I'm back from the electricity distributor's meter workshops. Returned meters come in by the crate, and each is lifted out, turned over and hung on a test rack by hand. They want a compact six-axis industrial arm for this and will buy by open tender. With our regular customers that makes 1,500 arms a year. It is a middle-priced product: price counts, but so do repairs by their own fitters, who must be able to change any motor without separating the arm's links.

What it must do:
- Carry 7 kg, gripper included, with the load's centre up to 120 mm ahead of the tool face and 50 mm off its axis.
- Reach 700 mm from the vertical axis to the wrist's centre.
- Turn at 230°/s or more at the three joints that carry the arm, and at 400°/s or more at the other three. Repeat within ±0.05 mm.
- Serve racks all round, with no dead sector. Where a cell stands against a wall, the user must be able to block the swing mechanically to 70° or less each side.
- Enter a rack bay 130 mm wide, to 110 mm behind the tool face.

What it must fit:
- A plinth 210 mm wide and 330 mm deep, rear connectors included, with four M10 bolts on a 150 mm square. Two people lift it, so 40 kg at most.
- Grippers to ISO 9409-1-31.5-4-M5. They need four 4 mm air lines, a 9-pin line and Ethernet at the forearm. No line may hang outside the arm, where it would catch on the racks.
- A dry indoor workshop with 230 V single phase, 2 kVA at most. Our controller stands in its own cabinet and isn't part of this job.
- ISO 10218-1. The loaded arm must hold still if the supply fails.

We build small handling machines. Our mills have three axes, so each further side of a part is another set-up, and we cut no gears.

## Design

## What a 7 kg load asks of each joint

The load weighs 68.7 N. Its centre lies √((81.5 + 120)² + 50²) = 208 mm from the J5 axis once I put the tool face 81.5 mm ahead of that axis.

I split the reach into 60 mm of shoulder offset, a 310 mm upper arm and a forearm 330 mm forward and 30 mm up. Stretched, that is 60 + 310 + 331 = 701 mm. The torques to hold are then:

- J2: 68.7 × 0.849 = 58 N m, plus an estimated 54 N m for the arm's own weight, so about 112 N m.
- J3: 68.7 × 0.539 = 37 N m, plus about 16, so 53 N m.
- J4 and J5: 68.7 × 0.208 = 14.3 N m, plus about 1, so 15 N m.
- J6: 68.7 × 0.05 = 3.4 N m.

J1 is vertical and only accelerates.

## A wrist that fits the bay

The bay leaves 65 mm to each side of the middle. A J5 motor in line with its reducer fails at once: the output face is 17 mm out, the case 27 mm deep and the motor 92 mm long, which makes 136 mm. So the J5 and J6 motors lie crosswise, further back in the forearm. Belts run forward under the covers, and an ultra-flat reducer sits on the wrist axis. The wrist is 2 × (50 + 7) = 114 mm wide.

A J6 motor in the wrist, between J5 and the J6 reducer, would save a gear pair. But the motor is 92 mm long and has to stand clear of J5's output, which adds about 80 mm to the lever. J5 would then need 68.7 × 0.286 = 20 N m from a drive that holds 18. Instead, a belt turns a shaft on the J5 axis, and a bought pair of mitre gears turns the corner. J5 also rolls this pair, so the controller must correct J6.

## Forks: drive on one side, cables on the other

J2 and J3 could hang from one side, with cables through a hollow reducer. That needs less casting. But the J2 input shaft ends 104 mm from the middle, and the harness would have to bend beyond it at a 27 mm radius. With half the bundle's thickness that makes about 140 mm, against 112 mm over the covers of a fork.

I use forks. The reducer's crossed-roller bearing carries the near side. On the far side a 50 × 65 × 7 ball bearing runs on a hollow steel pivot with a 42 mm bore for the harness. The reducer locates the link, and the far bearing floats 0.5 mm.

## A full circle at J1

A motor under the J1 reducer would block the cable way on the axis, so it stands behind, upright in the base. Its face is 103.5 mm above the plinth. The 60 mm square motor of J2 and J3 is 118 mm long and would stick out below, so J1 gets a short 80 mm square motor, 97 mm long.

A fixed stop costs about 12° on each side: (7 + 7.5) mm of half widths at a 68 mm radius. That leaves a dead sector. The stop pin therefore slides 17 mm each way in a slot, and the turntable's dog stops about 2° past half a turn. Three M8 holes on the same radius take the user's bolts, and two of them limit the swing to about 62° each side.

J2 and J3 meet urethane buffers just past their limits. J4 to J6 have only the controller's limits.

## Motors, belts and reducers

Strain-wave reducers give a high ratio without backlash in a short length. We buy them, with standard gear sets in cases made to order. The 400 W motors give 1.27 N m and the 100 W motors 0.32 N m. I count 70 to 74% efficiency through belt and gear, about 63% with J6's mitre gears as well, and take the motors at 6,000 rpm.

- J1: 28:36 belt, 80:1. It holds 95 N m, peaks at 178 and turns at 350°/s.
- J2: 28:38, 100:1. 1.27 × 38/28 × 100 × 0.74 = 128 N m against 112, at 265°/s. At 80:1 it would hold 102 N m and fail.
- J3: 28:32, 80:1. The gear's average limit sets 60 N m against 53, at 390°/s.
- J4: 28:40, 50:1. 17 N m against 15, at 500°/s.
- J5: 1:1, 80:1. 18 N m against 15, at 450°/s.
- J6: 1:1, 50:1. 10 N m against 3.4, at 720°/s.

At J2's peak of 204 N m, eight M6 screws on a 48 mm circle each pass 204 / 0.024 / 8 = 1.06 kN by friction. That takes about 7 kN of clamp at a friction of 0.15. With the arm upright, that torque also pushes the shoulder sideways with an estimated 300 N, 320 mm up. The plinth then sees about 300 N m, and over the square's diagonal one bolt takes 300 / 0.212 = 1.4 kN.

## Castings for the links, plates and bar for the rest

Base, shoulder, upper arm, elbow housing, forearm and wrist body are A356, heat-treated to T6. At 1,500 a year a steel gravity die pays for the outside, and sand cores form hollows that no steel core could leave. The shapes carry 1.1° of draft and 1.5 mm of stock on machined faces. With three-axis mills I gather each fork's seats on two opposite sides. The shoulder's sloping nose needs an angle plate, and its leaning buffer holes need a second setting.

The turntable is milled from 6061-T6, and the drum cap is turned from it. Pulleys are turned and grooved in the same alloy. Pivots, wrist cartridge, pinion shaft, roll ring and tool flange are turned from C45. Motor plates, whose slots let the belts be tensioned, and flat closing plates are laser-cut steel.

Outer covers are moulded ABS, 2 to 2.5 mm thick, and one forearm cover serves both sides. The screws of the side covers on shoulder and upper arm clamp steel sleeves, so they stay tight even if the plastic creeps.

## Lines through the arm

Two floor cables end in sockets behind the rear plate, and the harness plugs into these. It rises through J1, passes the two hollow pivots and enters the forearm through J4. Acetal sleeves shield it from the fast input shafts of J1 and J4. Cushioned clips hold it, or its branches, from the base to the forearm, and slack loops in base and elbow feed the twist. One forearm pod has the 9-pin socket and two air outlets; the other has Ethernet and two more. Earth wires bond the castings as far as the forearm.

## Putting it together, and taking a motor out

The shoulder is built on the turntable and J1 reducer, then lowered onto the base. Upper arm and elbow follow. Each is set in its fork, then the reducer goes in from the near side and the bearing and pivot from the far side. The bearing slides in and is bonded, and dowels are pressed on the bench, so neither job loads a reducer. Forearm, wrist, harness and covers come last.

Every motor leaves through a cover or panel with its plate. The J1 and J4 belts encircle the harness, so changing one means unthreading cables first. The J4 motor must also draw its belt back along the harness before the disc on its pulley can come off.

## Verdicts

- 7 kg at the stated centre: met at rest on every joint; J4 has the least to spare, 17 N m against 15. Link weights are estimates. For motion, the average torque over a work cycle is still to be worked out.
- Reach: met, 701 mm.
- Speeds: met, 265°/s at the slowest carrying joint and 450°/s at the slowest of the others.
- Repeatability: to be tested.
- No dead sector: met, ±180°. User's limit: about ±62°, but its strength isn't shown. J1 has no buffer, and at 350°/s the load alone, 0.909 m out, brings ½ × 7 × (0.909 × 6.11)² = 108 J to one M8 bolt. This impact must be worked out, and a buffer or stronger stop drawn if the bolt fails; then the bolts' strength in a crash is to be tested.
- Rack bay: met, 114 mm wide to about 128 mm behind the tool face.
- Plinth: met, 184 × 296 mm with connectors; four 11 mm holes on the 150 mm square.
- Mass: met, 33 kg.
- Tool face, air, 9-pin line and Ethernet: met, with no line outside up to the pods.
- Supply: met by the controller's rating, 230 V and 2 kVA.
- Holding without power: met by sizing. The J2 brake holds 1.6 × 38/28 × 100 = 217 N m against 112, and J4's 0.4 × 40/28 × 50 = 29 N m against 15; the others have more to spare. A broken belt would release its joint, so belts need inspection. That alone doesn't protect a fitter under the arm, and a motor that is taken out takes its brake along, so the manual must require the arm to be propped or slung before anyone works under it or loosens a motor or belt.
- ISO 10218-1: to be tested. J1's stop pin and the buffers of J2 and J3 first need an impact sum at full load and speed.
- Motors out without separating links: met for five; to be tested for J4, whose belt has to come back along the harness. If it won't, the pulley's disc must be made reachable with the motor in place.
- Dry workshop: met; the covers have no gaskets.
- Middle price: not costed; that is due before the tender.

Two further risks remain. Reducer ratings rest on average-torque limits, so life needs a duty test. Heavy places in the castings may hold shrink voids, most of all the upper arm's far prong, so the first castings should be X-rayed.

design.py (build123d, millimetres) builds the pieces and their assembly, and ends with product, the parts list, where each made piece names the folder of its shop programs. Its other words: bodies: what moves as one, the first standing still; joins: how the copies of a body hold; joints: a tree, each at 0 in the pose drawn; stops: copies that meet at the end of a range; couples: gears, screws, belts and cables; followers: pushed along until they touch; cables: drawn only; order: each copy with the way it comes from, and how far; show: about six seconds of the product at work; stands: false if it is held, hung or bolted down; mounted: what a wall, door or bench holds; pushed: stays until it is moved on; carries: the load of its use; yearly: how many are made in a year; spec: the ratings, loads, sizes and flows of such a product; drives: what moves each axis; tools: tool points with their payload. Part 1 of 4:

FILE: design.py
"""Six-axis industrial arm, 7 kg payload, 701 mm reach. J1 stands on the z axis and the arm points to -x."""
import functools
import itertools
import math
from dataclasses import dataclass

from build123d import *


# ---------------------------------------------------------------- axes
SHOULDER_OFFSET, SHOULDER_HEIGHT, UPPER_ARM, ELBOW_OFFSET, FOREARM, WRIST = 60, 320, 310, 30, 330, 81.5
J2 = Vector(-SHOULDER_OFFSET, 0, SHOULDER_HEIGHT)
J3 = J2 + Vector(0, 0, UPPER_ARM)
J5 = J3 + Vector(-FOREARM, 0, ELBOW_OFFSET)
UP, DOWN, NEAR, FAR, FRONT, REAR = (0, 0, 1), (0, 0, -1), (0, -1, 0), (0, 1, 0), (-1, 0, 0), (1, 0, 0)
LIMITS = {1: (-180, 180), 2: (-155, 67), 3: (-63, 193), 4: (-270, 270), 5: (-135, 135), 6: (-540, 540)}  # the controller's
J3_STOPS, J3_SQUEEZE = (LIMITS[3][0] - 1.5, LIMITS[3][1] + 1.5), 2  # degrees: where J3 meets its buffer, and how far that gives

# ---------------------------------------------------------------- shop sizes
STOCK, DRAFT, LEAD = 1.5, math.tan(math.radians(1.1)), 0.5  # machining stock, draft and lead-in chamfer
COVER_WALL, COVER_DRAFT = 2.5, math.tan(math.radians(2))
PITCH = {2.5: 0.45, 3: 0.5, 4: 0.7, 5: 0.8, 6: 1, 8: 1.25}
CLEARANCE = {2.5: 2.9, 3: 3.4, 4: 4.5, 5: 5.5, 6: 6.6, 10: 11}
CAP_HEAD = {2.5: (4.5, 2), 3: (5.5, 2.5), 4: (7, 3), 5: (8.5, 4), 6: (10, 5)}  # ISO 4762: head, key
BEARING_FIT = 0.02  # N7 seats for the wrist's ball bearings
DOWEL = 4  # ISO 2338 dowels clock each link on its reducer, and the shoulder on the turntable
DOWEL_SLOT, DOWEL_SLOT_DEPTH = (DOWEL + 1, DOWEL + 0.03), 4.5  # a dowel that only clocks slides into a slot that points at the pilot


def polar(r, angle, centre=(0, 0)):
    return centre[0] + r * math.cos(math.radians(angle)), centre[1] + r * math.sin(math.radians(angle))


def ring_of(d, angles, centre=(0, 0)):
    return [polar(d / 2, a, centre) for a in angles]


def evenly(count, start=None):
    return [(180 / count if start is None else start) + 360 * k / count for k in range(count)]


def grid(du, dv, centre=(0, 0)):
    return [(centre[0] + a * du / 2, centre[1] + b * dv / 2) for a in (-1, 1) for b in (-1, 1)]


def on_x(x, points):
    return [Vector(x, y, z) for y, z in points]


def on_y(y, points):
    return [Vector(x, y, z) for x, z in points]


def on_z(z, points):
    return [Vector(x, y, z) for x, y in points]


def side(y):
    """The plane of a side profile (x, z) at y."""
    return Plane.XZ.offset(-y)


def outline(circles, grow=0.0):
    """Lines and arcs laid anticlockwise round circles (x, y, r), as a belt runs; r is negative for a hollow."""
    turns = []
    for (x1, y1, r1), (x2, y2, r2) in zip(circles, circles[1:] + circles[:1]):
        turns.append(math.degrees(math.atan2(y2 - y1, x2 - x1) - math.acos((r1 - r2) / math.hypot(x2 - x1, y2 - y1))))
    edges = []
    for k, (x, y, r) in enumerate(circles):
        come, go = turns[k - 1], turns[k]
        sweep = (go - come) % 360 if r > 0 else -((come - go) % 360)
        x2, y2, r2 = circles[(k + 1) % len(circles)]
        edges.append(Edge.make_three_point_arc(*(polar(r + grow, come + f * sweep, (x, y)) for f in (0, 0.5, 1))))
        edges.append(Edge.make_line(polar(r + grow, go, (x, y)), polar(r2 + grow, go, (x2, y2))))
    return Wire(edges)


def box_of(u0, u1, v0, v1, r):
    """The corner circles of a rounded rectangle."""
    return [(u0 + r, v0 + r, r), (u1 - r, v0 + r, r), (u1 - r, v1 - r, r), (u0 + r, v1 - r, r)]


def around(centre, du, dv, r):
    return box_of(centre[0] - du / 2, centre[0] + du / 2, centre[1] - dv / 2, centre[1] + dv / 2, r)


def mirrored(lower):
    """A lower half, left to right, completed by its image in the x axis."""
    return lower + [(x, -y, r) for x, y, r in lower[::-1] if y]


def flatted(r, flat, angles, corner):
    """A circle with flats toward the angles, blended by the corner radius."""
    half = math.degrees(math.acos((flat - corner) / (r - corner))) + 0.02
    return [c for a in angles for c in ((*polar(r - corner + 0.002, a - half), corner), (*polar(r - corner + 0.002, a + half), corner), (0, 0, r))]


def stack(circles, levels, plane=Plane.XY):
    """The outline carried through levels (height, grow): a prism, with draft where it grows."""
    return Solid.make_loft([plane.offset(h) * outline(circles, grow) for h, grow in levels], ruled=True)


def across(circles, y0, y1, grow=0.0):
    """A side profile from y0 to y1."""
    return stack(circles, [(-y1, grow), (-y0, grow)], Plane.XZ)


def drafted(circles, half):
    """A side profile, half to each side, with draft from the parting at y = 0."""
    return stack(circles, [(-half, 0), (0, half * DRAFT), (half, 0)], Plane.XZ)


def rod(start, way, d, length, end_d=None):
    plane = Plane(origin=start, z_dir=way)
    return Solid.make_cone(d / 2, end_d / 2, length, plane) if end_d else Solid.make_cylinder(d / 2, length, plane)


def block(x0, x1, y0, y1, z0, z1):
    return Solid.make_box(x1 - x0, y1 - y0, z1 - z0, Plane((x0, y0, z0)))


# ---------------------------------------------------------------- machined features
@dataclass
class Cut:
    """One line of a machining drawing: features of a kind, open toward way, at points on their mouth."""
    kind: str
    name: str
    way: tuple
    at: list
    d: float = 0
    depth: float = 0
    area: Face = None
    through: bool = False
    lead: float = 0


def faced(name, way, area):
    """The casting's stock comes off the flat area."""
    return Cut("face", name, way, [area.center()], area=area, depth=2 * STOCK)


def pocketed(name, way, area, depth):
    """A pocket that rises by depth from its floor, the area."""
    return Cut("pocket", name, way, [area.center()], area=area, depth=depth)


def bored(name, way, at, d, depth, fit=False, through=False, lead=0):
    return Cut("seat" if fit else "bore", name, way, at, d, depth, through=through, lead=lead or LEAD * fit)


def drilled(name, way, at, d, depth, through=True):
    return Cut("drill", name, way, at, d, depth, through=through)


def sunk(name, way, at, d, depth):
    return Cut("counterbore", name, way, at, d, depth)


def reamed(name, way, at, d, depth, through=False):
    return Cut("ream", name, way, at, d, depth, through=through)


def tapped(name, way, at, d, depth, through=False):
    return Cut("tap", name, way, at, d, depth, through=through)


def cutters(cut):
    way = Vector(cut.way)
    if cut.area:
        return [Solid.extrude(cut.area, way * cut.depth)]
    over = (2.5 * PITCH[cut.d] if cut.kind == "tap" else 0.3) * cut.through
    r, tip = cut.d / 2, -cut.depth - over
    half = [(r + cut.lead, 0.01), (r + cut.lead, 0), (r, -cut.lead)] if cut.lead else [(r, 0.01)]
    half += [(r, tip)]
    if cut.kind == "tap" and not cut.through:
        half += [(r - PITCH[cut.d] / 2, tip), (r - PITCH[cut.d] / 2, tip - 2 * PITCH[cut.d])]
    if cut.kind == "ream" and not cut.through:
        half += [(r - 0.1, tip), (r - 0.1, tip - 0.6)]
    tool = Solid.revolve(Face(Wire.make_polygon([(0, 0, 0.01), *((u, 0, v) for u, v in half), (0, 0, half[-1][1])])), 360, Axis.Z)
    return [Plane(origin=p, z_dir=way) * tool for p in cut.at]


def machine(cuts):
    """Takes the features of a machining drawing out of the part in hand."""
    for way in dict.fromkeys(cut.way for cut in cuts):
        for holes in (False, True):
            tools = [t for cut in cuts if cut.way == way and holes == (cut.kind in ("drill", "ream", "tap")) for t in cutters(cut)]
            if tools:
                add(tools, mode=Mode.SUBTRACT)


def area(plane, circles, grow=0.0):
    return plane * Face(outline(circles, grow))


# ---------------------------------------------------------------- bought drives
# The motors have the standard 80, 60 and 40 faces, ordered with a tapped flange and a short shaft that has a shoulder, a flat and a tapped end.
# The reducers have standard gear sets in cases made to order: their bolt patterns, dowel slots and flats are not a catalogue's.
@dataclass(frozen=True)
class Motor:
    """AC servo motor; the lengths of its body count back from its mounting face, and those of its shaft forward."""
    square: float
    corner: float
    pilot: float
    circle: float
    screw: float
    shaft: float
    shoulder: float
    shaft_length: float
    end_screw: float
    stator: float
    brake: float
    length: float
    encoder: float


@dataclass(frozen=True)
class Reducer:
    """Strain-wave unit with a crossed-roller output; depths count back from its output face."""
    body: float
    flange: float
    back: float
    depths: tuple  # front of the flange, rear of the flange, rear of the case, shoulder and end of the input shaft
    circle: float
    screw: float
    angles: tuple
    output: float
    out_circle: float
    out_screw: float
    out_count: int
    spigot: float
    shaft: float
    bore: float = 0
    flat: float = 0
    flats: tuple = ()
    tapped: bool = False
    nose: float = 0  # length of a bearing nose round the input shaft
    bearing: float = 13  # depth of the output bearing
    roller: float = 5  # a roller's diagonal


FLAT_MOTOR = Motor(80, 10, 70, 90, 5, 14, 3, 22.5, 4, 52, 78, 97, 50)  # 400 W, short
BIG_MOTOR = Motor(60, 8, 50, 70, 5, 14, 5, 24.5, 4, 72, 100, 118, 50)  # 400 W
SMALL_MOTOR = Motor(40, 5, 30, 46, 3, 8, 3, 16.5, 3, 52, 78, 92, 36)  # 100 W
REDUCER = {
    1: Reducer(86, 107, 84, (2, 16, 46, 47.5, 67.5), 98, 5, tuple(evenly(8)), 80, 60, 5, 8, 42, 38, bore=29, tapped=True, bearing=14, roller=8),
    2: Reducer(86, 104, 70, (34, 43, 46, 49, 69), 95, 4, tuple(a + b for a in (35, 215) for b in range(30, 151, 24)), 74, 48, 6, 8, 20, 14, flat=46, flats=(35, 215)),
    3: Reducer(72, 92, 60, (29, 37, 41, 42.5, 54), 82, 4, (20, 53, 86, 119, 152, 186, 250, 284, 318), 62, 44, 5, 8, 20, 14, flat=43, flats=(218, 350)),
    4: Reducer(63, 79, 60, (14, 22, 38, 39.5, 53), 71, 4, (45, 75, 105, 135, 225, 255, 285, 315), 54, 42, 4, 8, 28, 26, bore=20, tapped=True),
    5: Reducer(63, 79, 60, (19, 25, 27, 27.5, 35.5), 71, 3, tuple(range(-140, 141, 40)), 54, 38, 4, 6, 16, 8, flat=34.5, flats=(180,), bearing=10),
    6: Reducer(60, 80, 52, (4, 14, 29, 45.5, 59), 70, 3, (30, 60, 90, 120, 150, 210, 240, 270, 300, 330), 56, 48, 3, 8, 16, 8, flat=38.5, flats=(0, 180), nose=15, bearing=11, roller=3.5),
}
COLLAR, SPOT_FACE = 3, {4: 9, 5: 10, 6: 11}  # a shaft's shoulder is this much wider than the shaft; seats for screw heads
SPIGOT_HEIGHT = 3
BIG_PLATE, BIG_PLATE_SCREWS, J1_PLATE_SCREWS, BIG_PLATE_T = (90, 60), (78, 40), (93, 24), 3  # motor plates
SMALL_PLATE, SMALL_PLATE_SCREWS, SMALL_PLATE_T, SLIDE = (64, 40), 54, 2, 2  # SLIDE: belt take-up each way on the large plates, and in all on the small ones

# The forks of J2 and J3 share one stack across y: link, gap, web, seat, cast floor.
LINK_HALF, FORK_HALF, SEAT_Y = 60, 61.5, 69
FLOOR_Y, PAD_TOP_Y = SEAT_Y + STOCK, 72  # the pads for a harness clip and an earth screw stand on the floor
SUPPORT_BEARING = (50, 65, 7)  # 6810
SUPPORT_SEAT = SUPPORT_BEARING[1] + 0.03  # a slip fit, whose play is the bond line of the outer ring
PIVOT_FLANGE, PIVOT_PILOT, PIVOT_CIRCLE, PIVOT_BORE, PIVOT_T = 84, 66, 75, 42, 4
PIVOT_SCREWS = ring_of(PIVOT_CIRCLE, evenly(6, 5))


def dowel_of(unit):
    return polar(unit.out_circle / 2, 0)


def dowel_slot(centre, pilot=(0, 0)):
    """The end circles of a dowel's slot."""
    length, width = DOWEL_SLOT
    angle = math.degrees(math.atan2(pilot[1] - centre[1], pilot[0] - centre[0]))
    return [(*polar(s * (length - width) / 2, angle, centre), width / 2) for s in (-1, 1)]


def out_screws(unit):
    return ring_of(unit.out_circle, evenly(unit.out_count))


def moved(points, centre):
    return [(p[0] + centre[0], p[1] + centre[1], *p[2:]) for p in points]


def fork_cuts(unit, centre, rim):
    """The two sides of a fork: reducer seat on the near side, pivot seat on the far side."""
    pocket = moved(flatted(unit.flange / 2 + 0.5, unit.flat + 0.5, unit.flats, 7), centre)
    web = SEAT_Y - FORK_HALF
    return [
        pocketed("reducer pocket", NEAR, area(side(-SEAT_Y), pocket), rim + STOCK - SEAT_Y),
        bored("reducer pilot", NEAR, on_y(-SEAT_Y, [centre]), unit.body, web, fit=True, through=True),
        tapped("reducer screws", NEAR, on_y(-SEAT_Y, ring_of(unit.circle, unit.angles, centre)), unit.screw, web, through=True),
        bored("pivot pocket", FAR, on_y(rim, [centre]), PIVOT_FLANGE + 1, rim - SEAT_Y),
        bored("pivot pilot", FAR, on_y(SEAT_Y, [centre]), PIVOT_PILOT, web, fit=True, through=True),
        tapped("pivot screws", FAR, on_y(SEAT_Y, moved(PIVOT_SCREWS, centre)), 4, web, through=True),
    ]


def output_cuts(unit, half, face, wall, spot_faces=True):
    """The pocket in a link's near side, whose floor is bolted to a reducer's output. The screws' seats are cut through the link's far opening."""
    return [
        bored("reducer pocket", NEAR, on_y(-half, [(0, 0)]), unit.body + 2, half - face, lead=1),
        bored("output pilot", NEAR, on_y(-face, [(0, 0)]), unit.spigot, wall + STOCK, fit=True, through=True),
        drilled("output screws", NEAR, on_y(-face, out_screws(unit)), CLEARANCE[unit.out_screw], wall + STOCK),
        reamed("dowel", NEAR, on_y(-face, [dowel_of(unit)]), DOWEL, wall + STOCK, through=True),
        sunk("output screw seats", FAR, on_y(wall + STOCK - face, out_screws(unit)), SPOT_FACE[unit.out_screw], STOCK) if spot_faces
        else bored("output screw seats", FAR, on_y(wall + STOCK - face, [(0, 0)]), unit.out_circle + 2 * unit.out_screw, STOCK),
    ]


# ================================================================ base (origin: J1 on the mounting face)
BASE_R, BASE_REAR_HALF, BASE_REAR, BASE_TOP, BASE_WALL = 81, 87, 157, 164, 7.5
BASE_PLAN = mirrored([(0, 0, BASE_R), (99, -BASE_R - 8, -8), (112, 8 - BASE_REAR_HALF, 8), (200, 8 - BASE_REAR_HALF, 8)])
FOOT_HALF, FOOT_T, FOOT_REAR, FOOT_BOLTS = 90, 16, 111, grid(150, 150)  # four M10 on a 150 square
DATUM_X, DATUM_Y, DATUM_HALF, RELIEF_X = -93.5, 93.5, 47, 90  # reference edges at the front and on the far side
PAD_X, PAD_Z, PAD_SIZE, PAD_PITCH, PAD_Y = 15.5, 143.5, (88, 18), 75, 85
BASE_FLOOR, BASE_ROOF, BASE_BACK, BOTTOM_RECESS = 12, 154, 147, 4.5
BOTTOM_OPENING = mirrored([(0, 0, 58), (131, -28, 10)])
BOTTOM_SCREWS = [(-64, 0), *((x, s * y) for x, y in ((0, 64), (72, 54.5), (130, 44.5)) for s in (-1, 1))]
LID = mirrored([(66, -52, -4), (62, -61, 4), (64, -73, 6), (150, -73, 6)])  # its front edge is set back for the J1 stop
LID_T, LID_SCREWS = 1.5, [(x, y) for x in (64, 143) for y in (-69, 69)]
PANEL, PANEL_T, PANEL_SCREWS = box_of(-85, 85, 3, 162, 4), 2, [(y, z) for y in (-74, 74) for z in (20, 84, 146)]
LAMP_HALF, LAMP_BOTTOM, LAMP_RECESS, LAMP_SEAT_X, LAMP_SCREWS = 63, 99, 3, -54, grid(99, 40, (0, 131))
J1_FACE, J1_MOTOR = 174, Vector(102.3, 0, 103.5)  # the motor stands where a 365 belt is taut
J1_SEAT, J1_WALL, LEDGE_T, EARTH_SCREW = J1_FACE - REDUCER[1].depths[1], 9, 9, (102, -61)
BASE_LUG_Z, BASE_CLIP, BASE_BOND = 54, (-6, -40), (6, -40)  # a lug on the near wall takes the harness clip and the bonding wire from below
# J1's stop is a pin that slides in a slot opposite the turntable's dog, so that the dog stops 2 degrees past half a turn each way.
DOG_ANGLE, STOP_R, STOP_TRAVEL, STOP_PIN_D, STOP_PLAY = 137, 68, 17, 10, 0.4
STOP_SLOT = Pos(*polar(STOP_R, DOG_ANGLE - 180)) * Rot(0, 0, DOG_ANGLE - 90)
# The user's M8 bolts narrow J1's range here. Their heads stand on the pin's radius, clear of the turntable's lugs.
STOP_BOLT_ANGLES = (150, 210)
STOP_BOLTS = ring_of(2 * STOP_R, (*STOP_BOLT_ANGLES, 2 * DOG_ANGLE - STOP_BOLT_ANGLES[1]))  # the third, under the shoulder, stops the opposite turn


def bolt_recess(sign, grow=0.0):
    """The scoop over a rear foot bolt."""
    mouth, floor = box_of(43, 114, FOOT_T, 113, 17), box_of(61, 92, FOOT_T + 0.6, 84, 9)
    mouth[:2], floor[:2] = box_of(43, 114, FOOT_T, 113, 3)[:2], box_of(61, 92, FOOT_T + 0.6, 84, 3)[:2]
    return Solid.make_loft([side(sign * (FOOT_HALF + 1)) * outline(mouth, grow), side(sign * (62 - grow)) * outline(floor, grow)], ruled=True)


@functools.cache
def base_skin():
    crown = FOOT_HALF * DRAFT
    with BuildPart() as skin:
        add(stack(BASE_PLAN, [(-5, 0), (BASE_TOP + 5, 0)]))
        with BuildPart() as foot:
            add(stack(box_of(-FOOT_HALF, FOOT_REAR, -FOOT_HALF, FOOT_HALF, 8), [(-5, 0), (FOOT_T + 5, 0)]))
            add(stack(box_of(DATUM_X - 1, -60, -DATUM_HALF - 2, DATUM_HALF + 2, 3), [(-5, 0), (FOOT_T + 5, 0)]))
            add(drafted(box_of(-FOOT_HALF + 0.2, 150, -20, FOOT_T - 0.5, 1), FOOT_HALF + 1) + drafted(box_of(DATUM_X + 0.1, -60, -20, FOOT_T - 2, 1), DATUM_HALF), mode=Mode.INTERSECT)
        add(foot.part)
        add(stack(box_of(-DATUM_HALF, DATUM_HALF, -5, FOOT_T - 2, 2), [(2 - FOOT_HALF, 0.2), (-DATUM_Y - STOCK, 0)], Plane.XZ))
        pad = [(PAD_X + s * (PAD_SIZE[0] - PAD_SIZE[1]) / 2, PAD_Z, PAD_SIZE[1] / 2) for s in (-1, 1)]
        for sign in (-1, 1):
            add(stack(pad, [(sign * 70, 0.6), (sign * (PAD_Y + STOCK), 0)], Plane.XZ))
            add(bolt_recess(sign), mode=Mode.SUBTRACT)
        add(drafted(box_of(-120, BASE_REAR + 1, -1, BASE_TOP + 1, 0.4), FOOT_HALF + 6), mode=Mode.INTERSECT)
    return skin.part


@functools.cache
def base_core():
    with BuildPart() as core:
        room = stack(BASE_PLAN, [(BASE_FLOOR, -BASE_WALL), (BASE_ROOF, -BASE_WALL)]) & block(-100, BASE_BACK, -100, 100, 0, 200)
        add(room)
        for sign in (-1, 1):
            add(bolt_recess(sign, 6.5), mode=Mode.SUBTRACT)
            add(across(around((J1_MOTOR.X, J1_MOTOR.Z - (LEDGE_T - STOCK) / 2), 46, LEDGE_T + STOCK, 2), *sorted((sign * (FLAT_MOTOR.square / 2 + 1.5), sign * 90))), mode=Mode.SUBTRACT)
            add([rod(p, (0, -sign, 0), 17, 22) for p in on_y(sign * PAD_Y, [(PAD_X + s * PAD_PITCH / 2, PAD_Z) for s in (-1, 1)])], mode=Mode.SUBTRACT)
        add([rod(p, FRONT, 19, 40) for p in on_x(LAMP_SEAT_X + 13, LAMP_SCREWS)], mode=Mode.SUBTRACT)
        add(rod((0, 0, J1_SEAT - J1_WALL - STOCK), UP, REDUCER[1].flange + 7, 10), mode=Mode.SUBTRACT)
        add([rod(p, UP, 16, 10) for p in on_z(BASE_TOP - 18, STOP_BOLTS)], mode=Mode.SUBTRACT)
        add(stack(box_of(BASE_CLIP[0] - 6, BASE_BOND[0] + 6, -90, BASE_CLIP[1] + 6, 5), [(BASE_LUG_Z - STOCK, 0), (BASE_LUG_Z + 7, 0)]), mode=Mode.SUBTRACT)
        add(stack(BOTTOM_OPENING, [(-15, 0), (BASE_FLOOR + 2, 0)]))
        add(rod((0, 0, J1_SEAT - J1_WALL - 4), UP, REDUCER[1].back - 2 * STOCK, 35))
        add(rod((0, 0, J1_SEAT + STOCK), UP, REDUCER[1].flange + 1 - 2 * STOCK, 22))
        add(stack(box_of(75, 144, -62, 62, 8), [(BASE_ROOF - 2, 0), (BASE_TOP + 15, 0)]))
        add(rod((*EARTH_SCREW, BASE_ROOF - 2), UP, 18, 27))
        add(stack(box_of(-66, 66, 20, 153, 8), [(BASE_BACK - 2, 0), (BASE_REAR + 15, 0)], Plane.YZ))
        add(stack(box_of(-39, 39, 107, 139, 6), [(-95, 0), (-55, 0)], Plane.YZ))
        lamp = stack(box_of(-LAMP_HALF, LAMP_HALF, LAMP_BOTTOM, BASE_TOP + 12, 3), [(-95, 0), (-40, 0)], Plane.YZ)
        add(lamp - rod((0, 0, 0), UP, 2 * (BASE_R - LAMP_RECESS), 200))
    return core.part


def base_cuts():
    unit = REDUCER[1]
    cuts = [
        faced("mounting face", DOWN, area(Plane.XY, box_of(-100, 165, -95, 98, 1))),
        pocketed("relief behind the foot", DOWN, area(Plane.XY.offset(1.5), box_of(RELIEF_X, 172, -105, 105, 11)), 2),
        pocketed("bottom plate recess", DOWN, area(Plane.XY.offset(BOTTOM_RECESS), BOTTOM_OPENING, 12), BOTTOM_RECESS + 1),
        pocketed("pry slot", DOWN, area(Plane.XY.offset(5), around((28, -FOOT_HALF - 2), 16, 22, 6)), 6),
        pocketed("side datum edge", DOWN, area(Plane.XY.offset(FOOT_T), around((0, DATUM_Y + 12.5), 2 * DATUM_HALF + 30, 25, 11)), FOOT_T + 3),
        drilled("foot bolts", DOWN, on_z(0, FOOT_BOLTS), CLEARANCE[10], FOOT_T + 0.5),
        tapped("bottom plate screws", DOWN, on_z(BOTTOM_RECESS, BOTTOM_SCREWS), 4, BASE_FLOOR - BOTTOM_RECESS, through=True),
        sunk("reducer screw seats", DOWN, on_z(J1_SEAT - J1_WALL - STOCK, ring_of(unit.circle, unit.angles)), 11, STOCK),
        pocketed("clip lug", DOWN, area(Plane.XY.offset(BASE_LUG_Z), box_of(BASE_CLIP[0] - 14, BASE_BOND[0] + 14, BASE_CLIP[1] - 8, BASE_CLIP[1] + 14, 5.5)), 2 * STOCK),
        tapped("clip and bonding screws", DOWN, on_z(BASE_LUG_Z, [BASE_CLIP, BASE_BOND]), 4, 7, through=True),
        faced("top", UP, area(Plane.XY.offset(BASE_TOP), box_of(-90, 165, -92, 92, 1))),
        bored("reducer seat", UP, [Vector(0, 0, BASE_TOP)], unit.flange + 1, BASE_TOP - J1_SEAT),
        bored("reducer pilot", UP, [Vector(0, 0, J1_SEAT)], unit.back, J1_WALL + STOCK, fit=True, through=True),
        pocketed("motor seat", UP, area(Plane.XY.offset(J1_MOTOR.Z), around((J1_MOTOR.X + 4, 0), 60, J1_PLATE_SCREWS[0] + 17, 9.5)), 2 * STOCK),
        pocketed("stop slot", UP, area(Plane(Pos(0, 0, BASE_ROOF - 0.5) * STOP_SLOT), [(s * STOP_TRAVEL, 0, (STOP_PIN_D + STOP_PLAY) / 2) for s in (-1, 1)]), BASE_TOP - BASE_ROOF + 1),
        tapped("stop bolts", UP, on_z(BASE_TOP, STOP_BOLTS), 8, 12),
        drilled("reducer screws", UP, on_z(J1_SEAT, ring_of(unit.circle, unit.angles)), CLEARANCE[unit.screw], J1_WALL + STOCK),
        tapped("motor plate screws", UP, on_z(J1_MOTOR.Z, grid(*J1_PLATE_SCREWS[::-1], (J1_MOTOR.X, 0))), 4, LEDGE_T, through=True),
        sunk("earth seat", UP, on_z(J1_MOTOR.Z + 2 * STOCK, [EARTH_SCREW]), 10, 2 * STOCK),
        tapped("earth screw", UP, on_z(J1_MOTOR.Z, [EARTH_SCREW]), 4, LEDGE_T, through=True),
        tapped("lid screws", UP, on_z(BASE_TOP, LID_SCREWS), 4, BASE_TOP - BASE_ROOF, through=True),
        *(pocketed("rear face, one half", way, area(Plane.XY.offset(BASE_TOP / 2 - way[2]), box_of(BASE_REAR, BASE_REAR + 25, -102, 102, 11)), BASE_TOP / 2 + 5) for way in (DOWN, UP)),
        tapped("panel screws", REAR, on_x(BASE_REAR, PANEL_SCREWS), 4, BASE_REAR - BASE_BACK, through=True),
        faced("datum edge", FRONT, area(Plane.YZ.offset(DATUM_X), box_of(-55, 55, -5, 20, 1))),
        sunk("lamp cover seats", FRONT, on_x(LAMP_SEAT_X - 16, LAMP_SCREWS), 14, 16),
        tapped("lamp cover screws", FRONT, on_x(LAMP_SEAT_X, LAMP_SCREWS), 4, 9),
    ]
    for way in (NEAR, FAR):
        y = way[1] * PAD_Y
        cuts += [
            pocketed("side pad", UP, area(Plane.XY.offset(PAD_Z - PAD_SIZE[1] / 2 - 2), around((PAD_X, y + way[1] * 12.5), PAD_SIZE[0] + 30, 25, 11)), PAD_SIZE[1] + 4),
            tapped("pad screws", way, on_y(y, [(PAD_X + s * PAD_PITCH / 2, PAD_Z) for s in (-1, 1)]), 8, 15),
            reamed("pad pin", way, on_y(y, [(PAD_X, PAD_Z)]), 6, 6),
        ]
    return cuts


def make_base():
    with BuildPart() as base:
        add(base_skin())
        add(base_core(), mode=Mode.SUBTRACT)
        machine(base_cuts())
    return base.part


# ================================================================ shoulder (origin: J2)
CHEEK_Y, CHEEK_R, SHOULDER_BOTTOM, SHOULDER_SPLIT, SHOULDER_REAR, SHOULDER_ROOF = 83, 57.3, -143, -132, 120, -45
CHEEK = [(0, 0, CHEEK_R), (-37, -64.5, -14), (40, SHOULDER_BOTTOM + 13, 13), (SHOULDER_REAR - 7, SHOULDER_BOTTOM + 7, 7),
         (SHOULDER_REAR - 8, -59.5, 8), (114.5, 6, -57)]
SHOULDER_COVER_SCREWS = [*ring_of(104, REDUCER[2].flats), (114.3, -61), (37.5, -135.5)]
NOSE_R, NOSE_CORNER, SLOPE_FOOT = 108, 25, 3
NOSE_TIP = SHOULDER_OFFSET - NOSE_R
NOSE_PLAN = mirrored([(SHOULDER_OFFSET, 0, NOSE_R), (-14.7, NOSE_CORNER - FORK_HALF, NOSE_CORNER), (SHOULDER_REAR - 6.5, 7 - FORK_HALF, 7)])
SLOPE = Plane(origin=(NOSE_TIP, 0, SHOULDER_SPLIT + SLOPE_FOOT), x_dir=(1, 0, 1), z_dir=(-1, 0, 1))
NOSE_SCREWS, NOSE_WINDOW, SLOPE_WALL = [(s, k * y) for s, y in ((29, 48), (54, 50)) for k in (-1, 1)], box_of(24, 54, -34, 34, 8), 6
J2_MOTOR, DRUM_ROOM, SHOULDER_CLIP, SHOULDER_BOND = (64, -86), 61, (19, -73), (53, -42)
# J2's two buffers stand beside the reducer's cheek, on seats that lean so that the arm meets them flat, just past its limits
BUFFER_D, BUFFER_HEIGHT, BUFFER_WAY = 20, 8, tuple(round(v, 6) for v in Vector(UP).rotate(Axis.Y, -30))
BUFFER_SEATS = on_y(-47, [(7, -70.5), (62, -38.5)])  # on the slope, and on the roof
TURNTABLE_SCREWS = [(x, s * y) for x, y in ((-14, 51), (25, 52), (109, 52)) for s in (-1, 1)]
TURNTABLE_DOWELS = [(92, -54), (5, 54)]  # the shoulder has a hole for the first and a slot for the second
J2_FACE, J2_WALL = SEAT_Y - REDUCER[2].depths[0], 8


def under_slope(offset):
    return SLOPE * block(-100, 300, -100, 100, -300, offset)


@functools.cache
def shoulder_skin():
    with BuildPart() as skin:
        add(drafted(CHEEK, CHEEK_Y + STOCK))
        add(stack(NOSE_PLAN, [(SHOULDER_SPLIT - STOCK, 0), (SHOULDER_ROOF - 20, 0)]) & under_slope(STOCK) & block(-60, 40, -70, 70, -150, 0))
        add(drafted(box_of(110, SHOULDER_REAR + 3, -112, -87, 1), 22))  # rating plate pad
        add(rod((-CHEEK_R - 0.3, 2 - FORK_HALF, 0), NEAR, 3.4, 8, 2.6))  # J2 origin mark
    return skin.part


@functools.cache
def shoulder_core():
    with BuildPart() as middle:
        add(block(-100, 150, -70, 70, SHOULDER_SPLIT - STOCK, SHOULDER_ROOF))
        add(under_slope(STOCK), mode=Mode.INTERSECT)
        add(rod((0, -90, 0), FAR, 2 * DRUM_ROOM, 180), mode=Mode.SUBTRACT)
        add([rod(p, BUFFER_WAY, BUFFER_D + 2, BUFFER_HEIGHT) for p in BUFFER_SEATS], mode=Mode.SUBTRACT)
        add([rod(p, -Vector(BUFFER_WAY), BUFFER_D + 1, 15) for p in BUFFER_SEATS])
    with BuildPart() as room:
        add(stack(NOSE_PLAN, [(SHOULDER_BOTTOM - 20, -5), (SHOULDER_ROOF, -5)]))
        add(across(box_of(-70, SHOULDER_REAR, -200, SHOULDER_ROOF - 8.5, 16), -FORK_HALF, FORK_HALF), mode=Mode.INTERSECT)
        add(under_slope(-SLOPE_WALL), mode=Mode.INTERSECT)
        add(rod((0, -90, 0), FAR, 2 * DRUM_ROOM + 10, 180), mode=Mode.SUBTRACT)
        add([rod(p, UP, 15, 51) for p in on_z(SHOULDER_BOTTOM - 21, TURNTABLE_SCREWS)], mode=Mode.SUBTRACT)
        add([rod(p, UP, 11, 43) for p in on_z(SHOULDER_BOTTOM - 21, TURNTABLE_DOWELS)], mode=Mode.SUBTRACT)
    with BuildPart() as core:
        add(across(box_of(-72, SHOULDER_REAR + 10, SHOULDER_BOTTOM - 18, 70, 10), -FORK_HALF, FORK_HALF))
        add(middle.part, mode=Mode.SUBTRACT)
        add(room.part)
        add(stack(NOSE_WINDOW, [(-SLOPE_WALL - 1, 0), (5, 0)], SLOPE))
        add(across(around(J2_MOTOR, 63, 66, 9), -FLOOR_Y - 1, FLOOR_Y + 1))
        add(across(box_of(42, 78, SHOULDER_SPLIT + 2, -100, 9), 40, FLOOR_Y + 1))
        add(rod((0, 0, 0), NEAR, REDUCER[2].body - 2 * STOCK, FLOOR_Y + 1))
        add(rod((0, 0, 0), FAR, PIVOT_PILOT - 2 * STOCK, FLOOR_Y + 1))
        for sign in (-1, 1):
            add(side_pocket(CHEEK, SHOULDER_COVER_SCREWS, sign, FLOOR_Y, CHEEK_Y, 5.5, 5))
        add(harness_pads(SHOULDER_CLIP, SHOULDER_BOND), mode=Mode.SUBTRACT)
    return core.part


def side_pocket(circles, screws, sign, floor, rim, wall, boss):
    """The cored pocket under a cover, with its print, less the bosses of the cover's screws."""
    pocket = across(circles, *sorted((sign * floor, sign * (rim + 12))), -wall)
    return pocket - [rod(p, FAR, 2 * boss, 300) for p in on_y(-150, screws)]


def cover_cuts(circles, screws, rim, d, depth):
    return [cut for way in (NEAR, FAR) for cut in (
        faced("cover face", way, area(side(way[1] * rim), circles, 2)),
        tapped("cover screws", way, on_y(way[1] * rim, screws), d, depth))]


def motor_seat_cuts(centre, angle, rim):
    spot = side(-SEAT_Y) * Pos(*centre) * Rot(0, 0, angle)
    return [
        pocketed("motor seat", NEAR, area(spot, around((0, 0), BIG_PLATE[0] + 2, BIG_PLATE[1] + 2 * SLIDE + 2, 12)), rim + STOCK - SEAT_Y),
        tapped("motor plate screws", NEAR, [(spot * Pos(*p)).position for p in grid(*BIG_PLATE_SCREWS)], 4, 9.5),
    ]


def harness_pads(*spots):
    return [rod(p, NEAR, 11, PAD_TOP_Y + STOCK - SEAT_Y) for p in on_y(PAD_TOP_Y + STOCK, spots)]


def harness_pad_cuts(*spots):
    return [sunk("clip and bonding seats", FAR, on_y(PAD_TOP_Y + STOCK, spots), 12, STOCK), tapped("clip and bonding screws", FAR, on_y(PAD_TOP_Y, spots), 4, 7.5)]


def shoulder_cuts():
    slope = tuple(round(v, 6) for v in SLOPE.z_dir)
    return [
        *cover_cuts(CHEEK, SHOULDER_COVER_SCREWS, CHEEK_Y, 4, 9),
        *fork_cuts(REDUCER[2], (0, 0), CHEEK_Y),
        *motor_seat_cuts(J2_MOTOR, 0, CHEEK_Y),
        *harness_pad_cuts(SHOULDER_CLIP, SHOULDER_BOND),
        pocketed("turntable seat", DOWN, area(Plane.XY.offset(SHOULDER_SPLIT), box_of(-62, SHOULDER_REAR + 14, -FORK_HALF, FORK_HALF, 11)), 2 * STOCK),
        tapped("turntable screws", DOWN, on_z(SHOULDER_SPLIT, TURNTABLE_SCREWS), 6, 13.5),
        reamed("turntable dowel", DOWN, on_z(SHOULDER_SPLIT, TURNTABLE_DOWELS[:1]), DOWEL, 7),
        pocketed("turntable dowel's slot", DOWN, area(Plane.XY.offset(SHOULDER_SPLIT + DOWEL_SLOT_DEPTH), dowel_slot(*TURNTABLE_DOWELS[::-1])), DOWEL_SLOT_DEPTH),
        pocketed("nose cover seat", slope, area(SLOPE, box_of(-14, 69, -FORK_HALF, FORK_HALF, 10.5)), 2 * STOCK),
        tapped("nose cover screws", slope, [SLOPE.from_local_coords(p) for p in NOSE_SCREWS], 3, SLOPE_WALL, through=True),
        tapped("front buffer", BUFFER_WAY, BUFFER_SEATS[:1], 4, 9.5, through=True),
        tapped("rear buffer", BUFFER_WAY, BUFFER_SEATS[1:], 4, 8),
    ]


def make_shoulder():
    with BuildPart() as shoulder:
        add(shoulder_skin())
        add(shoulder_core(), mode=Mode.SUBTRACT)
        machine(shoulder_cuts())
    return shoulder.part


# ================================================================ upper arm (origin: J2)
PRONG_Y, DRUM_R, WAIST_HALF, DRUM_END, CROTCH = 77, 57.8, 59, 44, 209.5
SWELL, SWELL_R, PRONG_R = (36.5, 162), 56.5, 50
PRONG = [(*SWELL, SWELL_R), (0, UPPER_ARM, PRONG_R)]
PRONG_LEAN = math.degrees(math.atan2(SWELL[0], UPPER_ARM - SWELL[1]))
WAIST = [(0, 0, DRUM_R), (199, 68, -151.2), (71.2, 90, -22), (SWELL[0] + 1, SWELL[1] - 2, SWELL_R - 3), (-3, 152, 12.5), (-102.5, 108.5, -91.2)]
ARM_COVER_SCREWS = [*ring_of(97, REDUCER[3].flats, (0, UPPER_ARM)), (-18.5, 179.5), (76.3, 203)]
DRUM_MARKS = (180, 225)  # J2 origin and calibration marks
WAIST_HOLES, SCOOP_R, SCOOP_DEPTH, EDGE_PAD_Z = [(-7, 89), (41, 78)], 125, 19.5, 188
FORK_ROOM = [(-65, CROTCH - 33, 5), (30, CROTCH - 30, -30), (100, CROTCH + 5, 5), (100, UPPER_ARM + 60, 5), (-65, UPPER_ARM + 60, 5)]
CAP_SCREWS, CAP_PILOT, GATE_FLAT, ARM_CLIP, ARM_BOND = ring_of(103, evenly(6, 0)), 92, 58.5, (46, 207), (-2, 212)
POST_R, POST_ANGLE, POST_D, POST_LENGTH = 48, PRONG_LEAN - 90, 14, 7.5  # J3's buffer stands on the far prong's inner face
POST = polar(POST_R, POST_ANGLE, (0, UPPER_ARM))
FOREARM_SWEEP = [(70, 51), (87, 51), (108, 77.5), (135, 78.5), (180, 94), (220, 94)]  # what the forearm sweeps as it rolls: length from J3, and radius


def prong_front(z):
    """The plane of the prongs' front edge at their outer face, at height z; its x runs up the edge."""
    turn = PRONG_LEAN - math.degrees(math.asin((SWELL_R - PRONG_R) / math.dist(SWELL, (0, UPPER_ARM))))
    (x0, z0), (dx, dz) = polar(SWELL_R, 180 + turn, SWELL), polar(1, 90 + turn)
    return Plane(origin=(x0 + dx * (z - z0) / dz, 0, z), x_dir=(dx, 0, dz), z_dir=(-dz, 0, dx))


@functools.cache
def upper_arm_skin():
    with BuildPart() as flare:
        with BuildSketch(Plane.XY) as half:
            with BuildLine():
                FilletPolyline((300, WAIST_HALF), (SWELL_R + 10, WAIST_HALF), (SWELL_R - 8, WAIST_HALF + 14), (0, WAIST_HALF + 14), radius=22)
                Polyline((0, WAIST_HALF + 14), (0, 0), (300, 0), (300, WAIST_HALF))
            make_face()
            mirror(about=Plane.XZ)
        revolve(axis=Axis.Y)
    with BuildPart() as skin:
        add(drafted(WAIST, PRONG_Y - 2))
        add(Pos(SWELL[0], 0, SWELL[1]) * Rot(0, -90, 0) * flare.part, mode=Mode.INTERSECT)
        fillet([e for f in skin.faces() if abs(f.normal_at().Y) < 0.1 for e in f.edges() if min(abs(v.Y) for v in e.vertices()) > 1], 4)
        add(drafted(PRONG, PRONG_Y + STOCK))
        add(rod((0, -50, 0), NEAR, 2 * DRUM_R - 0.4, LINK_HALF + STOCK - 50, 2 * DRUM_R - 0.9))
        blunt = Plane(origin=(0, DRUM_END + STOCK, 48), z_dir=(0.2, -0.8, 1))  # no feather edges beside the drum cap
        add(block(-70, 70, DRUM_END + STOCK, 70, -70, 100).split(blunt, Keep.BOTTOM) + rod((0, DRUM_END + STOCK, 0), FAR, 2 * DRUM_R + 4, 20, 2 * DRUM_R + 22), mode=Mode.SUBTRACT)
        add([rod(p, FAR, 3.4, 9, 2.8) for p in on_y(-LINK_HALF - 3, ring_of(2 * DRUM_R + 0.6, DRUM_MARKS))], mode=Mode.SUBTRACT)
        add(rod((-PRONG_R, 2 - FORK_HALF, UPPER_ARM), NEAR, 3.4, 8, 2.6))  # J3 origin mark
    return skin.part


def scoop(depth):
    """The hollow in the arm's front that lets it fold down past the shoulder's nose."""
    axis = prong_front(150).offset(SCOOP_R - SCOOP_DEPTH + PRONG_Y * DRAFT)
    with BuildPart() as tool:
        with BuildSketch(axis):
            SlotCenterPoint((45, 0), (90, 0), 2 * (SCOOP_R + depth))
            split(bisect_by=Plane.XZ)
        revolve(axis=Axis(axis.origin, axis.x_dir))
    return tool.part


def forearm_sweep(angle, grow=0.0):
    """The room that the rolling forearm takes with J3 at the angle."""
    with BuildPart() as sweep:
        with BuildSketch(Plane.XZ):
            with BuildLine():
                edge = FilletPolyline(*((grow / 2 - s, r + grow) for s, r in FOREARM_SWEEP), radius=10)
                Polyline(edge @ 1, ((edge @ 1).X, 0), ((edge @ 0).X, 0), edge @ 0)
            make_face()
        revolve(axis=Axis.X)
    return Pos(0, 0, UPPER_ARM) * Rot(0, angle, 0) * Pos(0, 0, ELBOW_OFFSET) * sweep.part


def crotch_dishes(grow=0.0):
    """Both edges of the fork's floor are dished, so that the forearm clears them however it is rolled, even with J3's buffer squeezed."""
    return [forearm_sweep(J3_STOPS[0] - J3_SQUEEZE, grow), forearm_sweep(J3_STOPS[1] + J3_SQUEEZE, grow)]


@functools.cache
def upper_arm_core():
    unit = REDUCER[2]
    with BuildPart() as room:
        add(across(WAIST, -WAIST_HALF + 6, WAIST_HALF - 6, -4) & block(-100, 150, -100, 100, 68, 135))
        add(across(WAIST, -J2_FACE + J2_WALL + STOCK, DRUM_END - 11, -4.5) & block(-100, 150, -100, 100, -100, 72))
        add(rod((SWELL[0], -WAIST_HALF + 3, SWELL[1]), FAR, 102, 2 * WAIST_HALF - 6) - across(FORK_ROOM, -70, 70, 5))
        add([scoop(4.5), *crotch_dishes(4.5)], mode=Mode.SUBTRACT)
        add([rod(p, FAR, 13, 30) for p in on_y(WAIST_HALF - 17, WAIST_HOLES)], mode=Mode.SUBTRACT)
    with BuildPart() as core:
        add(room.part)
        add(across(FORK_ROOM, -FORK_HALF, FORK_HALF))
        add(across(box_of(22, 52, 113, 150, 12), 35, FLOOR_Y + 1))
        add(scoop(0) & block(-70, 30, -FORK_HALF, FORK_HALF, 20, CROTCH + 5))
        add([dish & block(-40, 105, -FORK_HALF, FORK_HALF, 130, CROTCH + 10) for dish in crotch_dishes()])
        window = side(0) * Pos(*SWELL) * Rot(0, 0, PRONG_LEAN)
        add(stack(around((0, 0), 63, 66, 9), [(-FLOOR_Y - 1, 0), (FLOOR_Y + 1, 0)], Plane(window)))
        add(rod((0, 0, 0), FAR, CAP_PILOT - 2 * STOCK, DRUM_END + 25))
        add(rod((0, -J2_FACE - STOCK, 0), NEAR, unit.body + 2 - 2 * STOCK, 38))
        add(rod((0, 0, 0), NEAR, unit.spigot - 2 * STOCK, 55))
        add(rod((0, 0, UPPER_ARM), NEAR, REDUCER[3].body - 2 * STOCK, FLOOR_Y + 1))
        add(rod((0, 0, UPPER_ARM), FAR, PIVOT_PILOT - 2 * STOCK, FLOOR_Y + 1))
        for sign in (-1, 1):
            add(side_pocket(PRONG, ARM_COVER_SCREWS, sign, FLOOR_Y, PRONG_Y, 5, 5))
        add(harness_pads(ARM_CLIP, ARM_BOND), mode=Mode.SUBTRACT)
    return core.part

def upper_arm_cuts():
    return [
        *cover_cuts(PRONG, ARM_COVER_SCREWS, PRONG_Y, 4, 9),
        *fork_cuts(REDUCER[3], (0, UPPER_ARM), PRONG_Y),
        *motor_seat_cuts(SWELL, PRONG_LEAN, PRONG_Y),
        *harness_pad_cuts(ARM_CLIP, ARM_BOND),
        sunk("buffer screw seat", FAR, on_y(FLOOR_Y, [POST]), 12, STOCK),
        drilled("buffer screw", FAR, on_y(SEAT_Y, [POST]), CLEARANCE[5], SEAT_Y - FORK_HALF),
        faced("drum face", NEAR, area(side(-LINK_HALF), around((0, 0), 122, 122, 60))),
        *output_cuts(REDUCER[2], LINK_HALF, J2_FACE, J2_WALL),
        bored("cap seat", FAR, on_y(DRUM_END + 2 * STOCK, [(0, 0)]), 2 * DRUM_R + 4, 2 * STOCK),
        bored("cap pilot", FAR, on_y(DRUM_END, [(0, 0)]), CAP_PILOT, 11, fit=True, through=True),
        tapped("cap screws", FAR, on_y(DRUM_END, CAP_SCREWS), 4, 7),
        tapped("bracket holes", FAR, on_y(WAIST_HALF, WAIST_HOLES), 8, 11),
        faced("gate", DOWN, area(Plane.XY.offset(-GATE_FLAT), around((0, 0), 40, 100, 1))),
    ]


def make_upper_arm():
    with BuildPart() as arm:
        add(upper_arm_skin())
        add(upper_arm_core(), mode=Mode.SUBTRACT)
        machine(upper_arm_cuts())
    return arm.part


# ================================================================ elbow housing (origin: J3)
ELBOW_R, ELBOW_BOTTOM, ELBOW_FRONT, ELBOW_REAR, NECK_R, NECK_X, ELBOW_WALL = 51, -60, -67, 54, 49, -82, 4.5
ELBOW_SECTION = [(-41, ELBOW_BOTTOM + 10, 10), (41, ELBOW_BOTTOM + 10, 10), (0, ELBOW_OFFSET, ELBOW_R)]
ELBOW_SIDE = [(ELBOW_FRONT + 10, 110, 10), (ELBOW_FRONT + 90, -5, 90), (-42, ELBOW_BOTTOM + 12, 14), (90, ELBOW_BOTTOM + 4, 6), (90, 110, 10)]
ELBOW_CAP_SCREWS, ELBOW_BOSSES = [(y, z) for y in (-42, 42) for z in (-51, 49)], [(-48, 38), (48, 38)]
HATCH, HATCH_T, HATCH_SCREWS, HATCH_FLOOR = box_of(-42, 50, -39, 39, 4), 1.5, grid(72, 64, (-1, 0)), 6
J3_FACE, J3_WALL = SEAT_Y - REDUCER[3].depths[0], 6
J4_FACE, J4_MOTOR = NECK_X - 2, Vector(-28, 0, -31.3)
J4_SEAT, J4_WALL = J4_FACE + REDUCER[4].depths[1], 8
J4_LUGS, J4_FOOT_SCREWS = {-1: 39, 1: 28}, {s: [(s * 34.5, -7), (s * 34.5, 7)] for s in (-1, 1)}  # the motor bracket's lugs on each side; the near one stands behind J3's boss
GYRO_PITCH, GYRO_LUG, ELBOW_BOND, ELBOW_CLIP = 16, (37, 10), (37, 35), (-37, 33)
ELBOW_GYRO_SCREWS = [(GYRO_LUG[0], GYRO_LUG[1] + s * GYRO_PITCH / 2) for s in (-1, 1)]
NECK_BLEND, CAM_Y = 10, FORK_HALF - POST_LENGTH - 1.5


def neck_blend():
    """The hollow that runs from the neck out into the housing's front."""
    start = NECK_X + 6
    with BuildPart() as blend:
        with BuildSketch(Plane.XZ):
            with BuildLine():
                arc = CenterArc((start, NECK_R + NECK_BLEND - 0.1), NECK_BLEND, -90, 75)
                Polyline(arc @ 1, (start + 22, (arc @ 1).Y), (start + 22, 0), (start, 0), arc @ 0)
            make_face()
        revolve(axis=Axis.X)
    return Pos(0, 0, ELBOW_OFFSET) * blend.part


def stop_cam():
    """The outline of the far boss's outer end: its rim is cut back where J3's buffer runs, and the two ends of the cut meet the buffer."""
    hollow, corner = POST_D / 2 + 1.5, 1.5
    ends = [POST_ANGLE + stop + s * math.degrees(1.5 / POST_R) for stop, s in zip(J3_STOPS[::-1], (-1, 1))]
    ease = math.degrees((hollow + corner + 0.1) / POST_R)
    return [(0, 0, POST_R - hollow - 0.002), (*polar(POST_R, ends[0]), -hollow), (*polar(PRONG_R - corner + 0.002, ends[0] + ease), corner), (0, 0, PRONG_R),
            (*polar(PRONG_R - corner + 0.002, ends[1] - ease), corner), (*polar(POST_R, ends[1]), -hollow)]


@functools.cache
def elbow_skin():
    section = [(u, v - 3 * (v < 0), r) for u, v, r in ELBOW_SECTION]
    with BuildPart() as skin:
        add(stack(section, [(-90, 0), (ELBOW_REAR + 5, 0)], Plane.YZ))
        add(drafted(ELBOW_SIDE, ELBOW_R + 2), mode=Mode.INTERSECT)
        fillet([e for e in skin.edges() if e.position_at(0.5).X < -40 and abs(e.position_at(0.5).Y) > 20 and e.position_at(0.5).Z > -52 and abs(e.tangent_at(0.5).Y) < 0.9 and abs(e.tangent_at(0.5).X) < 0.9], 8)
        add(rod((NECK_X - STOCK - 1, 0, ELBOW_OFFSET), REAR, 2 * NECK_R, 30))
        add(neck_blend() & stack(section, [(-90, -0.3), (0, -0.3)], Plane.YZ))
        add(rod((0, -35, 0), NEAR, 2 * PRONG_R + 1.6, LINK_HALF + STOCK - 35, 2 * PRONG_R))
        add(rod((0, 35, 0), FAR, 2 * PRONG_R + 1.6, CAM_Y - 35, 2 * PRONG_R + 0.8))
        add(stack(stop_cam(), [(-LINK_HALF - STOCK, -0.1), (1 - CAM_Y, 0.1)], Plane.XZ))
        add(rod((-PRONG_R - 0.6, -LINK_HALF - 3, 0), FAR, 3.4, 9, 2.8), mode=Mode.SUBTRACT)  # J3 origin mark
        add([rod(p, FAR, 10, 13, 9) for p in on_y(40, ELBOW_BOSSES)])
        add(drafted(box_of(-54, -22, 70, ELBOW_OFFSET + ELBOW_R + 2, 1), 9))
        add(drafted(box_of(NECK_X - 0.5, ELBOW_REAR + 1, -90, 110, 1), LINK_HALF + 3), mode=Mode.INTERSECT)
    return skin.part


@functools.cache
def elbow_core():
    unit = REDUCER[3]
    with BuildPart() as core:
        add(stack(ELBOW_SECTION, [(-90, -ELBOW_WALL), (ELBOW_REAR + 15, -ELBOW_WALL)], Plane.YZ))
        add(across(ELBOW_SIDE, -70, 70, -5) & block(-100, 100, -70, 70, ELBOW_BOTTOM + HATCH_FLOOR, 120), mode=Mode.INTERSECT)
        add(rod((J4_SEAT + J4_WALL + STOCK, 0, ELBOW_OFFSET), FRONT, 96, 30), mode=Mode.SUBTRACT)
        add(rod((0, -J3_FACE + J3_WALL + STOCK, 0), NEAR, unit.body + 11, 30), mode=Mode.SUBTRACT)
        add([rod(p, REAR, 12, 40) for p in on_x(ELBOW_REAR - 15, ELBOW_CAP_SCREWS)], mode=Mode.SUBTRACT)
        add([rod(p, FAR, 11, 14) for p in on_y(41, ELBOW_BOSSES)], mode=Mode.SUBTRACT)
        add([stack(around((s * 42, J4_MOTOR.Z), 27.5, 24, 4), [(x - 8, 0), (x + STOCK, 0)], Plane.YZ) for s, x in J4_LUGS.items()], mode=Mode.SUBTRACT)
        for lug in (box_of(GYRO_LUG[0] - 5, 54, GYRO_LUG[1] - GYRO_PITCH / 2 - 5, ELBOW_BOND[1] + 7, 4), box_of(-54, ELBOW_CLIP[0] + 5, ELBOW_CLIP[1] - 7, ELBOW_CLIP[1] + 7, 4)):
            add(stack(lug, [(ELBOW_REAR - 11, 0), (ELBOW_REAR + 20, 0)], Plane.YZ), mode=Mode.SUBTRACT)
        add(stack(box_of(-30, 30, -26, 26, 8), [(ELBOW_BOTTOM - 14, 0), (ELBOW_BOTTOM + 8, 0)]))
        add(rod((-40, 0, ELBOW_OFFSET), FRONT, REDUCER[4].back - 2 * STOCK, 30))
        add(rod((J4_SEAT - STOCK, 0, ELBOW_OFFSET), FRONT, REDUCER[4].flange + 2 - 2 * STOCK, 34))
        add(rod((0, -J3_FACE - STOCK, 0), NEAR, unit.body + 2 - 2 * STOCK, 33))
        add(rod((0, 0, 0), NEAR, unit.spigot - 2 * STOCK, 55))
        add(rod((0, 40, 0), FAR, SUPPORT_BEARING[1] - 5, LINK_HALF - 26))
    return core.part


def elbow_cuts():
    unit, axis = REDUCER[4], (0, ELBOW_OFFSET)
    return [
        faced("rear", REAR, area(Plane.YZ.offset(ELBOW_REAR), ELBOW_SECTION, 6)),
        tapped("cap screws", REAR, on_x(ELBOW_REAR, ELBOW_CAP_SCREWS), 4, 8.5),
        *(pocketed("motor bracket seat", REAR, area(Plane.YZ.offset(x), around((J4_FOOT_SCREWS[s][0][0], J4_MOTOR.Z), 14, 29, 4.5)), 2 * STOCK) for s, x in J4_LUGS.items()),
        *(tapped("motor bracket screws", REAR, on_x(x, moved(J4_FOOT_SCREWS[s], (0, J4_MOTOR.Z))), 4, 8, through=True) for s, x in J4_LUGS.items()),
        tapped("gyro screws", REAR, on_x(ELBOW_REAR, ELBOW_GYRO_SCREWS), 3, 7),
        tapped("clip and bonding screws", REAR, on_x(ELBOW_REAR, [ELBOW_CLIP, ELBOW_BOND]), 4, 7.5),
        sunk("J4 reducer screw seats", REAR, on_x(J4_SEAT + J4_WALL + STOCK, ring_of(unit.circle, unit.angles, axis)), SPOT_FACE[unit.screw], STOCK),
        faced("neck", FRONT, area(Plane.YZ.offset(NECK_X), around(axis, 104, 104, 50))),
        bored("J4 reducer pocket", FRONT, on_x(NECK_X, [axis]), unit.flange + 2, J4_SEAT - NECK_X),
        bored("J4 reducer pilot", FRONT, on_x(J4_SEAT, [axis]), unit.back, J4_WALL + STOCK, fit=True, through=True),
        drilled("J4 reducer screws", FRONT, on_x(J4_SEAT, ring_of(unit.circle, unit.angles, axis)), CLEARANCE[unit.screw], J4_WALL + STOCK),
        *(faced("side boss", way, area(side(way[1] * LINK_HALF), around((0, 0), 106, 106, 52))) for way in (NEAR, FAR)),
        *output_cuts(REDUCER[3], LINK_HALF, J3_FACE, J3_WALL),
        bored("bearing seat", FAR, on_y(LINK_HALF, [(0, 0)]), SUPPORT_SEAT, SUPPORT_BEARING[2], fit=True),
        tapped("bracket holes", FAR, on_y(53, ELBOW_BOSSES), 4, 7),
        faced("hatch seat", DOWN, area(Plane.XY.offset(ELBOW_BOTTOM), box_of(-60, 60, -56, 56, 1))),
        tapped("hatch screws", DOWN, on_z(ELBOW_BOTTOM, HATCH_SCREWS), 3, HATCH_FLOOR, through=True),
    ]


def make_elbow_housing():
    with BuildPart() as elbow:
        add(elbow_skin())
        add(elbow_core(), mode=Mode.SUBTRACT)
        machine(elbow_cuts())
    return elbow.part


# ================================================================ forearm (origin: J5)
FOREARM_Y, TIP_R, FOREARM_HALF, FOREARM_REAR, FOREARM_NECK = 50, 44, 49.5, 237.5, 96
REAR_ARC = (162.5, 0, 74)
FOREARM_SIDE = mirrored([(0, 0, TIP_R), (61, -TIP_R - 80, -80), (106, 80 - FOREARM_HALF, 80), (215.5, 6 - FOREARM_HALF, 6), REAR_ARC])
FOREARM_COVER_SCREWS = [(-38.5, 0), (34, -39.5), (34, 39.5), (169, -44.5), (169, 44.5), (217, 0)]
WRIST_HALF, TIP_GAP, PRONG_GAP, CHANNEL_Y, SMALL_SEAT_Y, BAY = 29, 30, 41, 44.5, 36, (98, 211)
WRIST_ROOM = mirrored([(-60, -55, 5), (80, -55, 5), (81, -24, 4), (64, 0, -3)])
CAMERA_PADS, CAMERA_PAD = [(107, 35, 1), (107, 35, -1), (209, 20, -1)], 52.5  # x, y to each side, top or bottom
J5_MOTOR, J6_MOTOR = (174.5, 19), (131.7, -22)
J5_FACE, J5_WALL = SMALL_SEAT_Y - REDUCER[5].depths[0], 5
WRIST_BEARING, WRIST_BEARING_Y, RETAINER_SCREWS = (40, 68, 9), 42.5, ring_of(74, evenly(4))  # 16008
RING_SCREWS, RING_PILOT, RING_T = ring_of(86, evenly(8)), 60, 10
RING_PILOT_DEPTH, FOREARM_BOND = 2.5, (204, 8)
FOREARM_CLIP, FOREARM_LUG_Y = (201, -33), -8  # the harness clip's lug is reached through the near window
PRONG_PADS, PRONG_PAD = (0, 34), (14, 1.2)  # places along the prongs' edges; length and height


def slot_screws(centre):
    return [(centre[0] + s * SMALL_PLATE_SCREWS / 2, centre[1]) for s in (-1, 1)]


def camera_pads(sign):
    return [(x, s * y) for x, y, face in CAMERA_PADS if face == sign for s in (-1, 1)]


@functools.cache
def forearm_skin():
    with BuildPart() as skin:
        add(drafted(FOREARM_SIDE, FOREARM_Y + STOCK))
        add(rod((205, 0, 0), REAR, FOREARM_NECK, FOREARM_REAR + 5 - 205) & drafted(box_of(190, FOREARM_REAR + 1, -60, 60, 1), 52))
        for sign in (-1, 1):
            add([drafted(around((x, sign * (TIP_R - 2)), PRONG_PAD[0], 2 * (2 + PRONG_PAD[1]), 1), FOREARM_Y - 3) for x in PRONG_PADS])
            add([stack(around(p, 13, 11, 3), [(sign * 47, 0.4), (sign * (CAMERA_PAD + 0.8), 0)]) for p in camera_pads(sign)])
    return skin.part


@functools.cache
def forearm_core():
    bay = box_of(*BAY, -44.5, 44.5, 6)
    with BuildPart() as core:
        add(across(WRIST_ROOM, -PRONG_GAP, PRONG_GAP))
        add([rod((0, s * TIP_GAP, 0), (0, s, 0), 2 * TIP_R + 3, 20) for s in (-1, 1)], mode=Mode.SUBTRACT)
        add(across(mirrored([(75, 0, 4), (91, -25, -6), (96, -39, 5), (215, -36, 8)]), -TIP_GAP, TIP_GAP))
        for window in (around(J5_MOTOR, 45, 42, 5), around(J6_MOTOR, 45, 42, 5), box_of(166, 210, -40, -10, 5)):
            add(across(window, -CHANNEL_Y, CHANNEL_Y))
        add(across(box_of(FOREARM_CLIP[0] - 5.5, FOREARM_CLIP[0] + 5.5, -55, FOREARM_CLIP[1] + 5.5, 5), FOREARM_LUG_Y - STOCK, FOREARM_LUG_Y + 8), mode=Mode.SUBTRACT)
        add(rod((215, 0, 0), REAR, 34, 40))
        add(rod((0, 0, 0), NEAR, REDUCER[5].body - 2 * STOCK, CHANNEL_Y + 1))
        add(rod((0, 0, 0), FAR, CARTRIDGE_D - 2, CHANNEL_Y + 1))
        add(rod((0, WRIST_BEARING_Y - WRIST_BEARING[2] + STOCK, 0), FAR, WRIST_BEARING[1] - 2 * STOCK, WRIST_BEARING[2] + 2))
        for sign in (-1, 1):
            add(side_pocket(FOREARM_SIDE, FOREARM_COVER_SCREWS, sign, CHANNEL_Y, FOREARM_Y, 4.5, 4))
            add(across(bay, *sorted((sign * (SMALL_SEAT_Y + STOCK), sign * (CHANNEL_Y + 2)))) - [rod(p, FAR, 8, 200) for p in on_y(-100, FOREARM_COVER_SCREWS)])
    return core.part
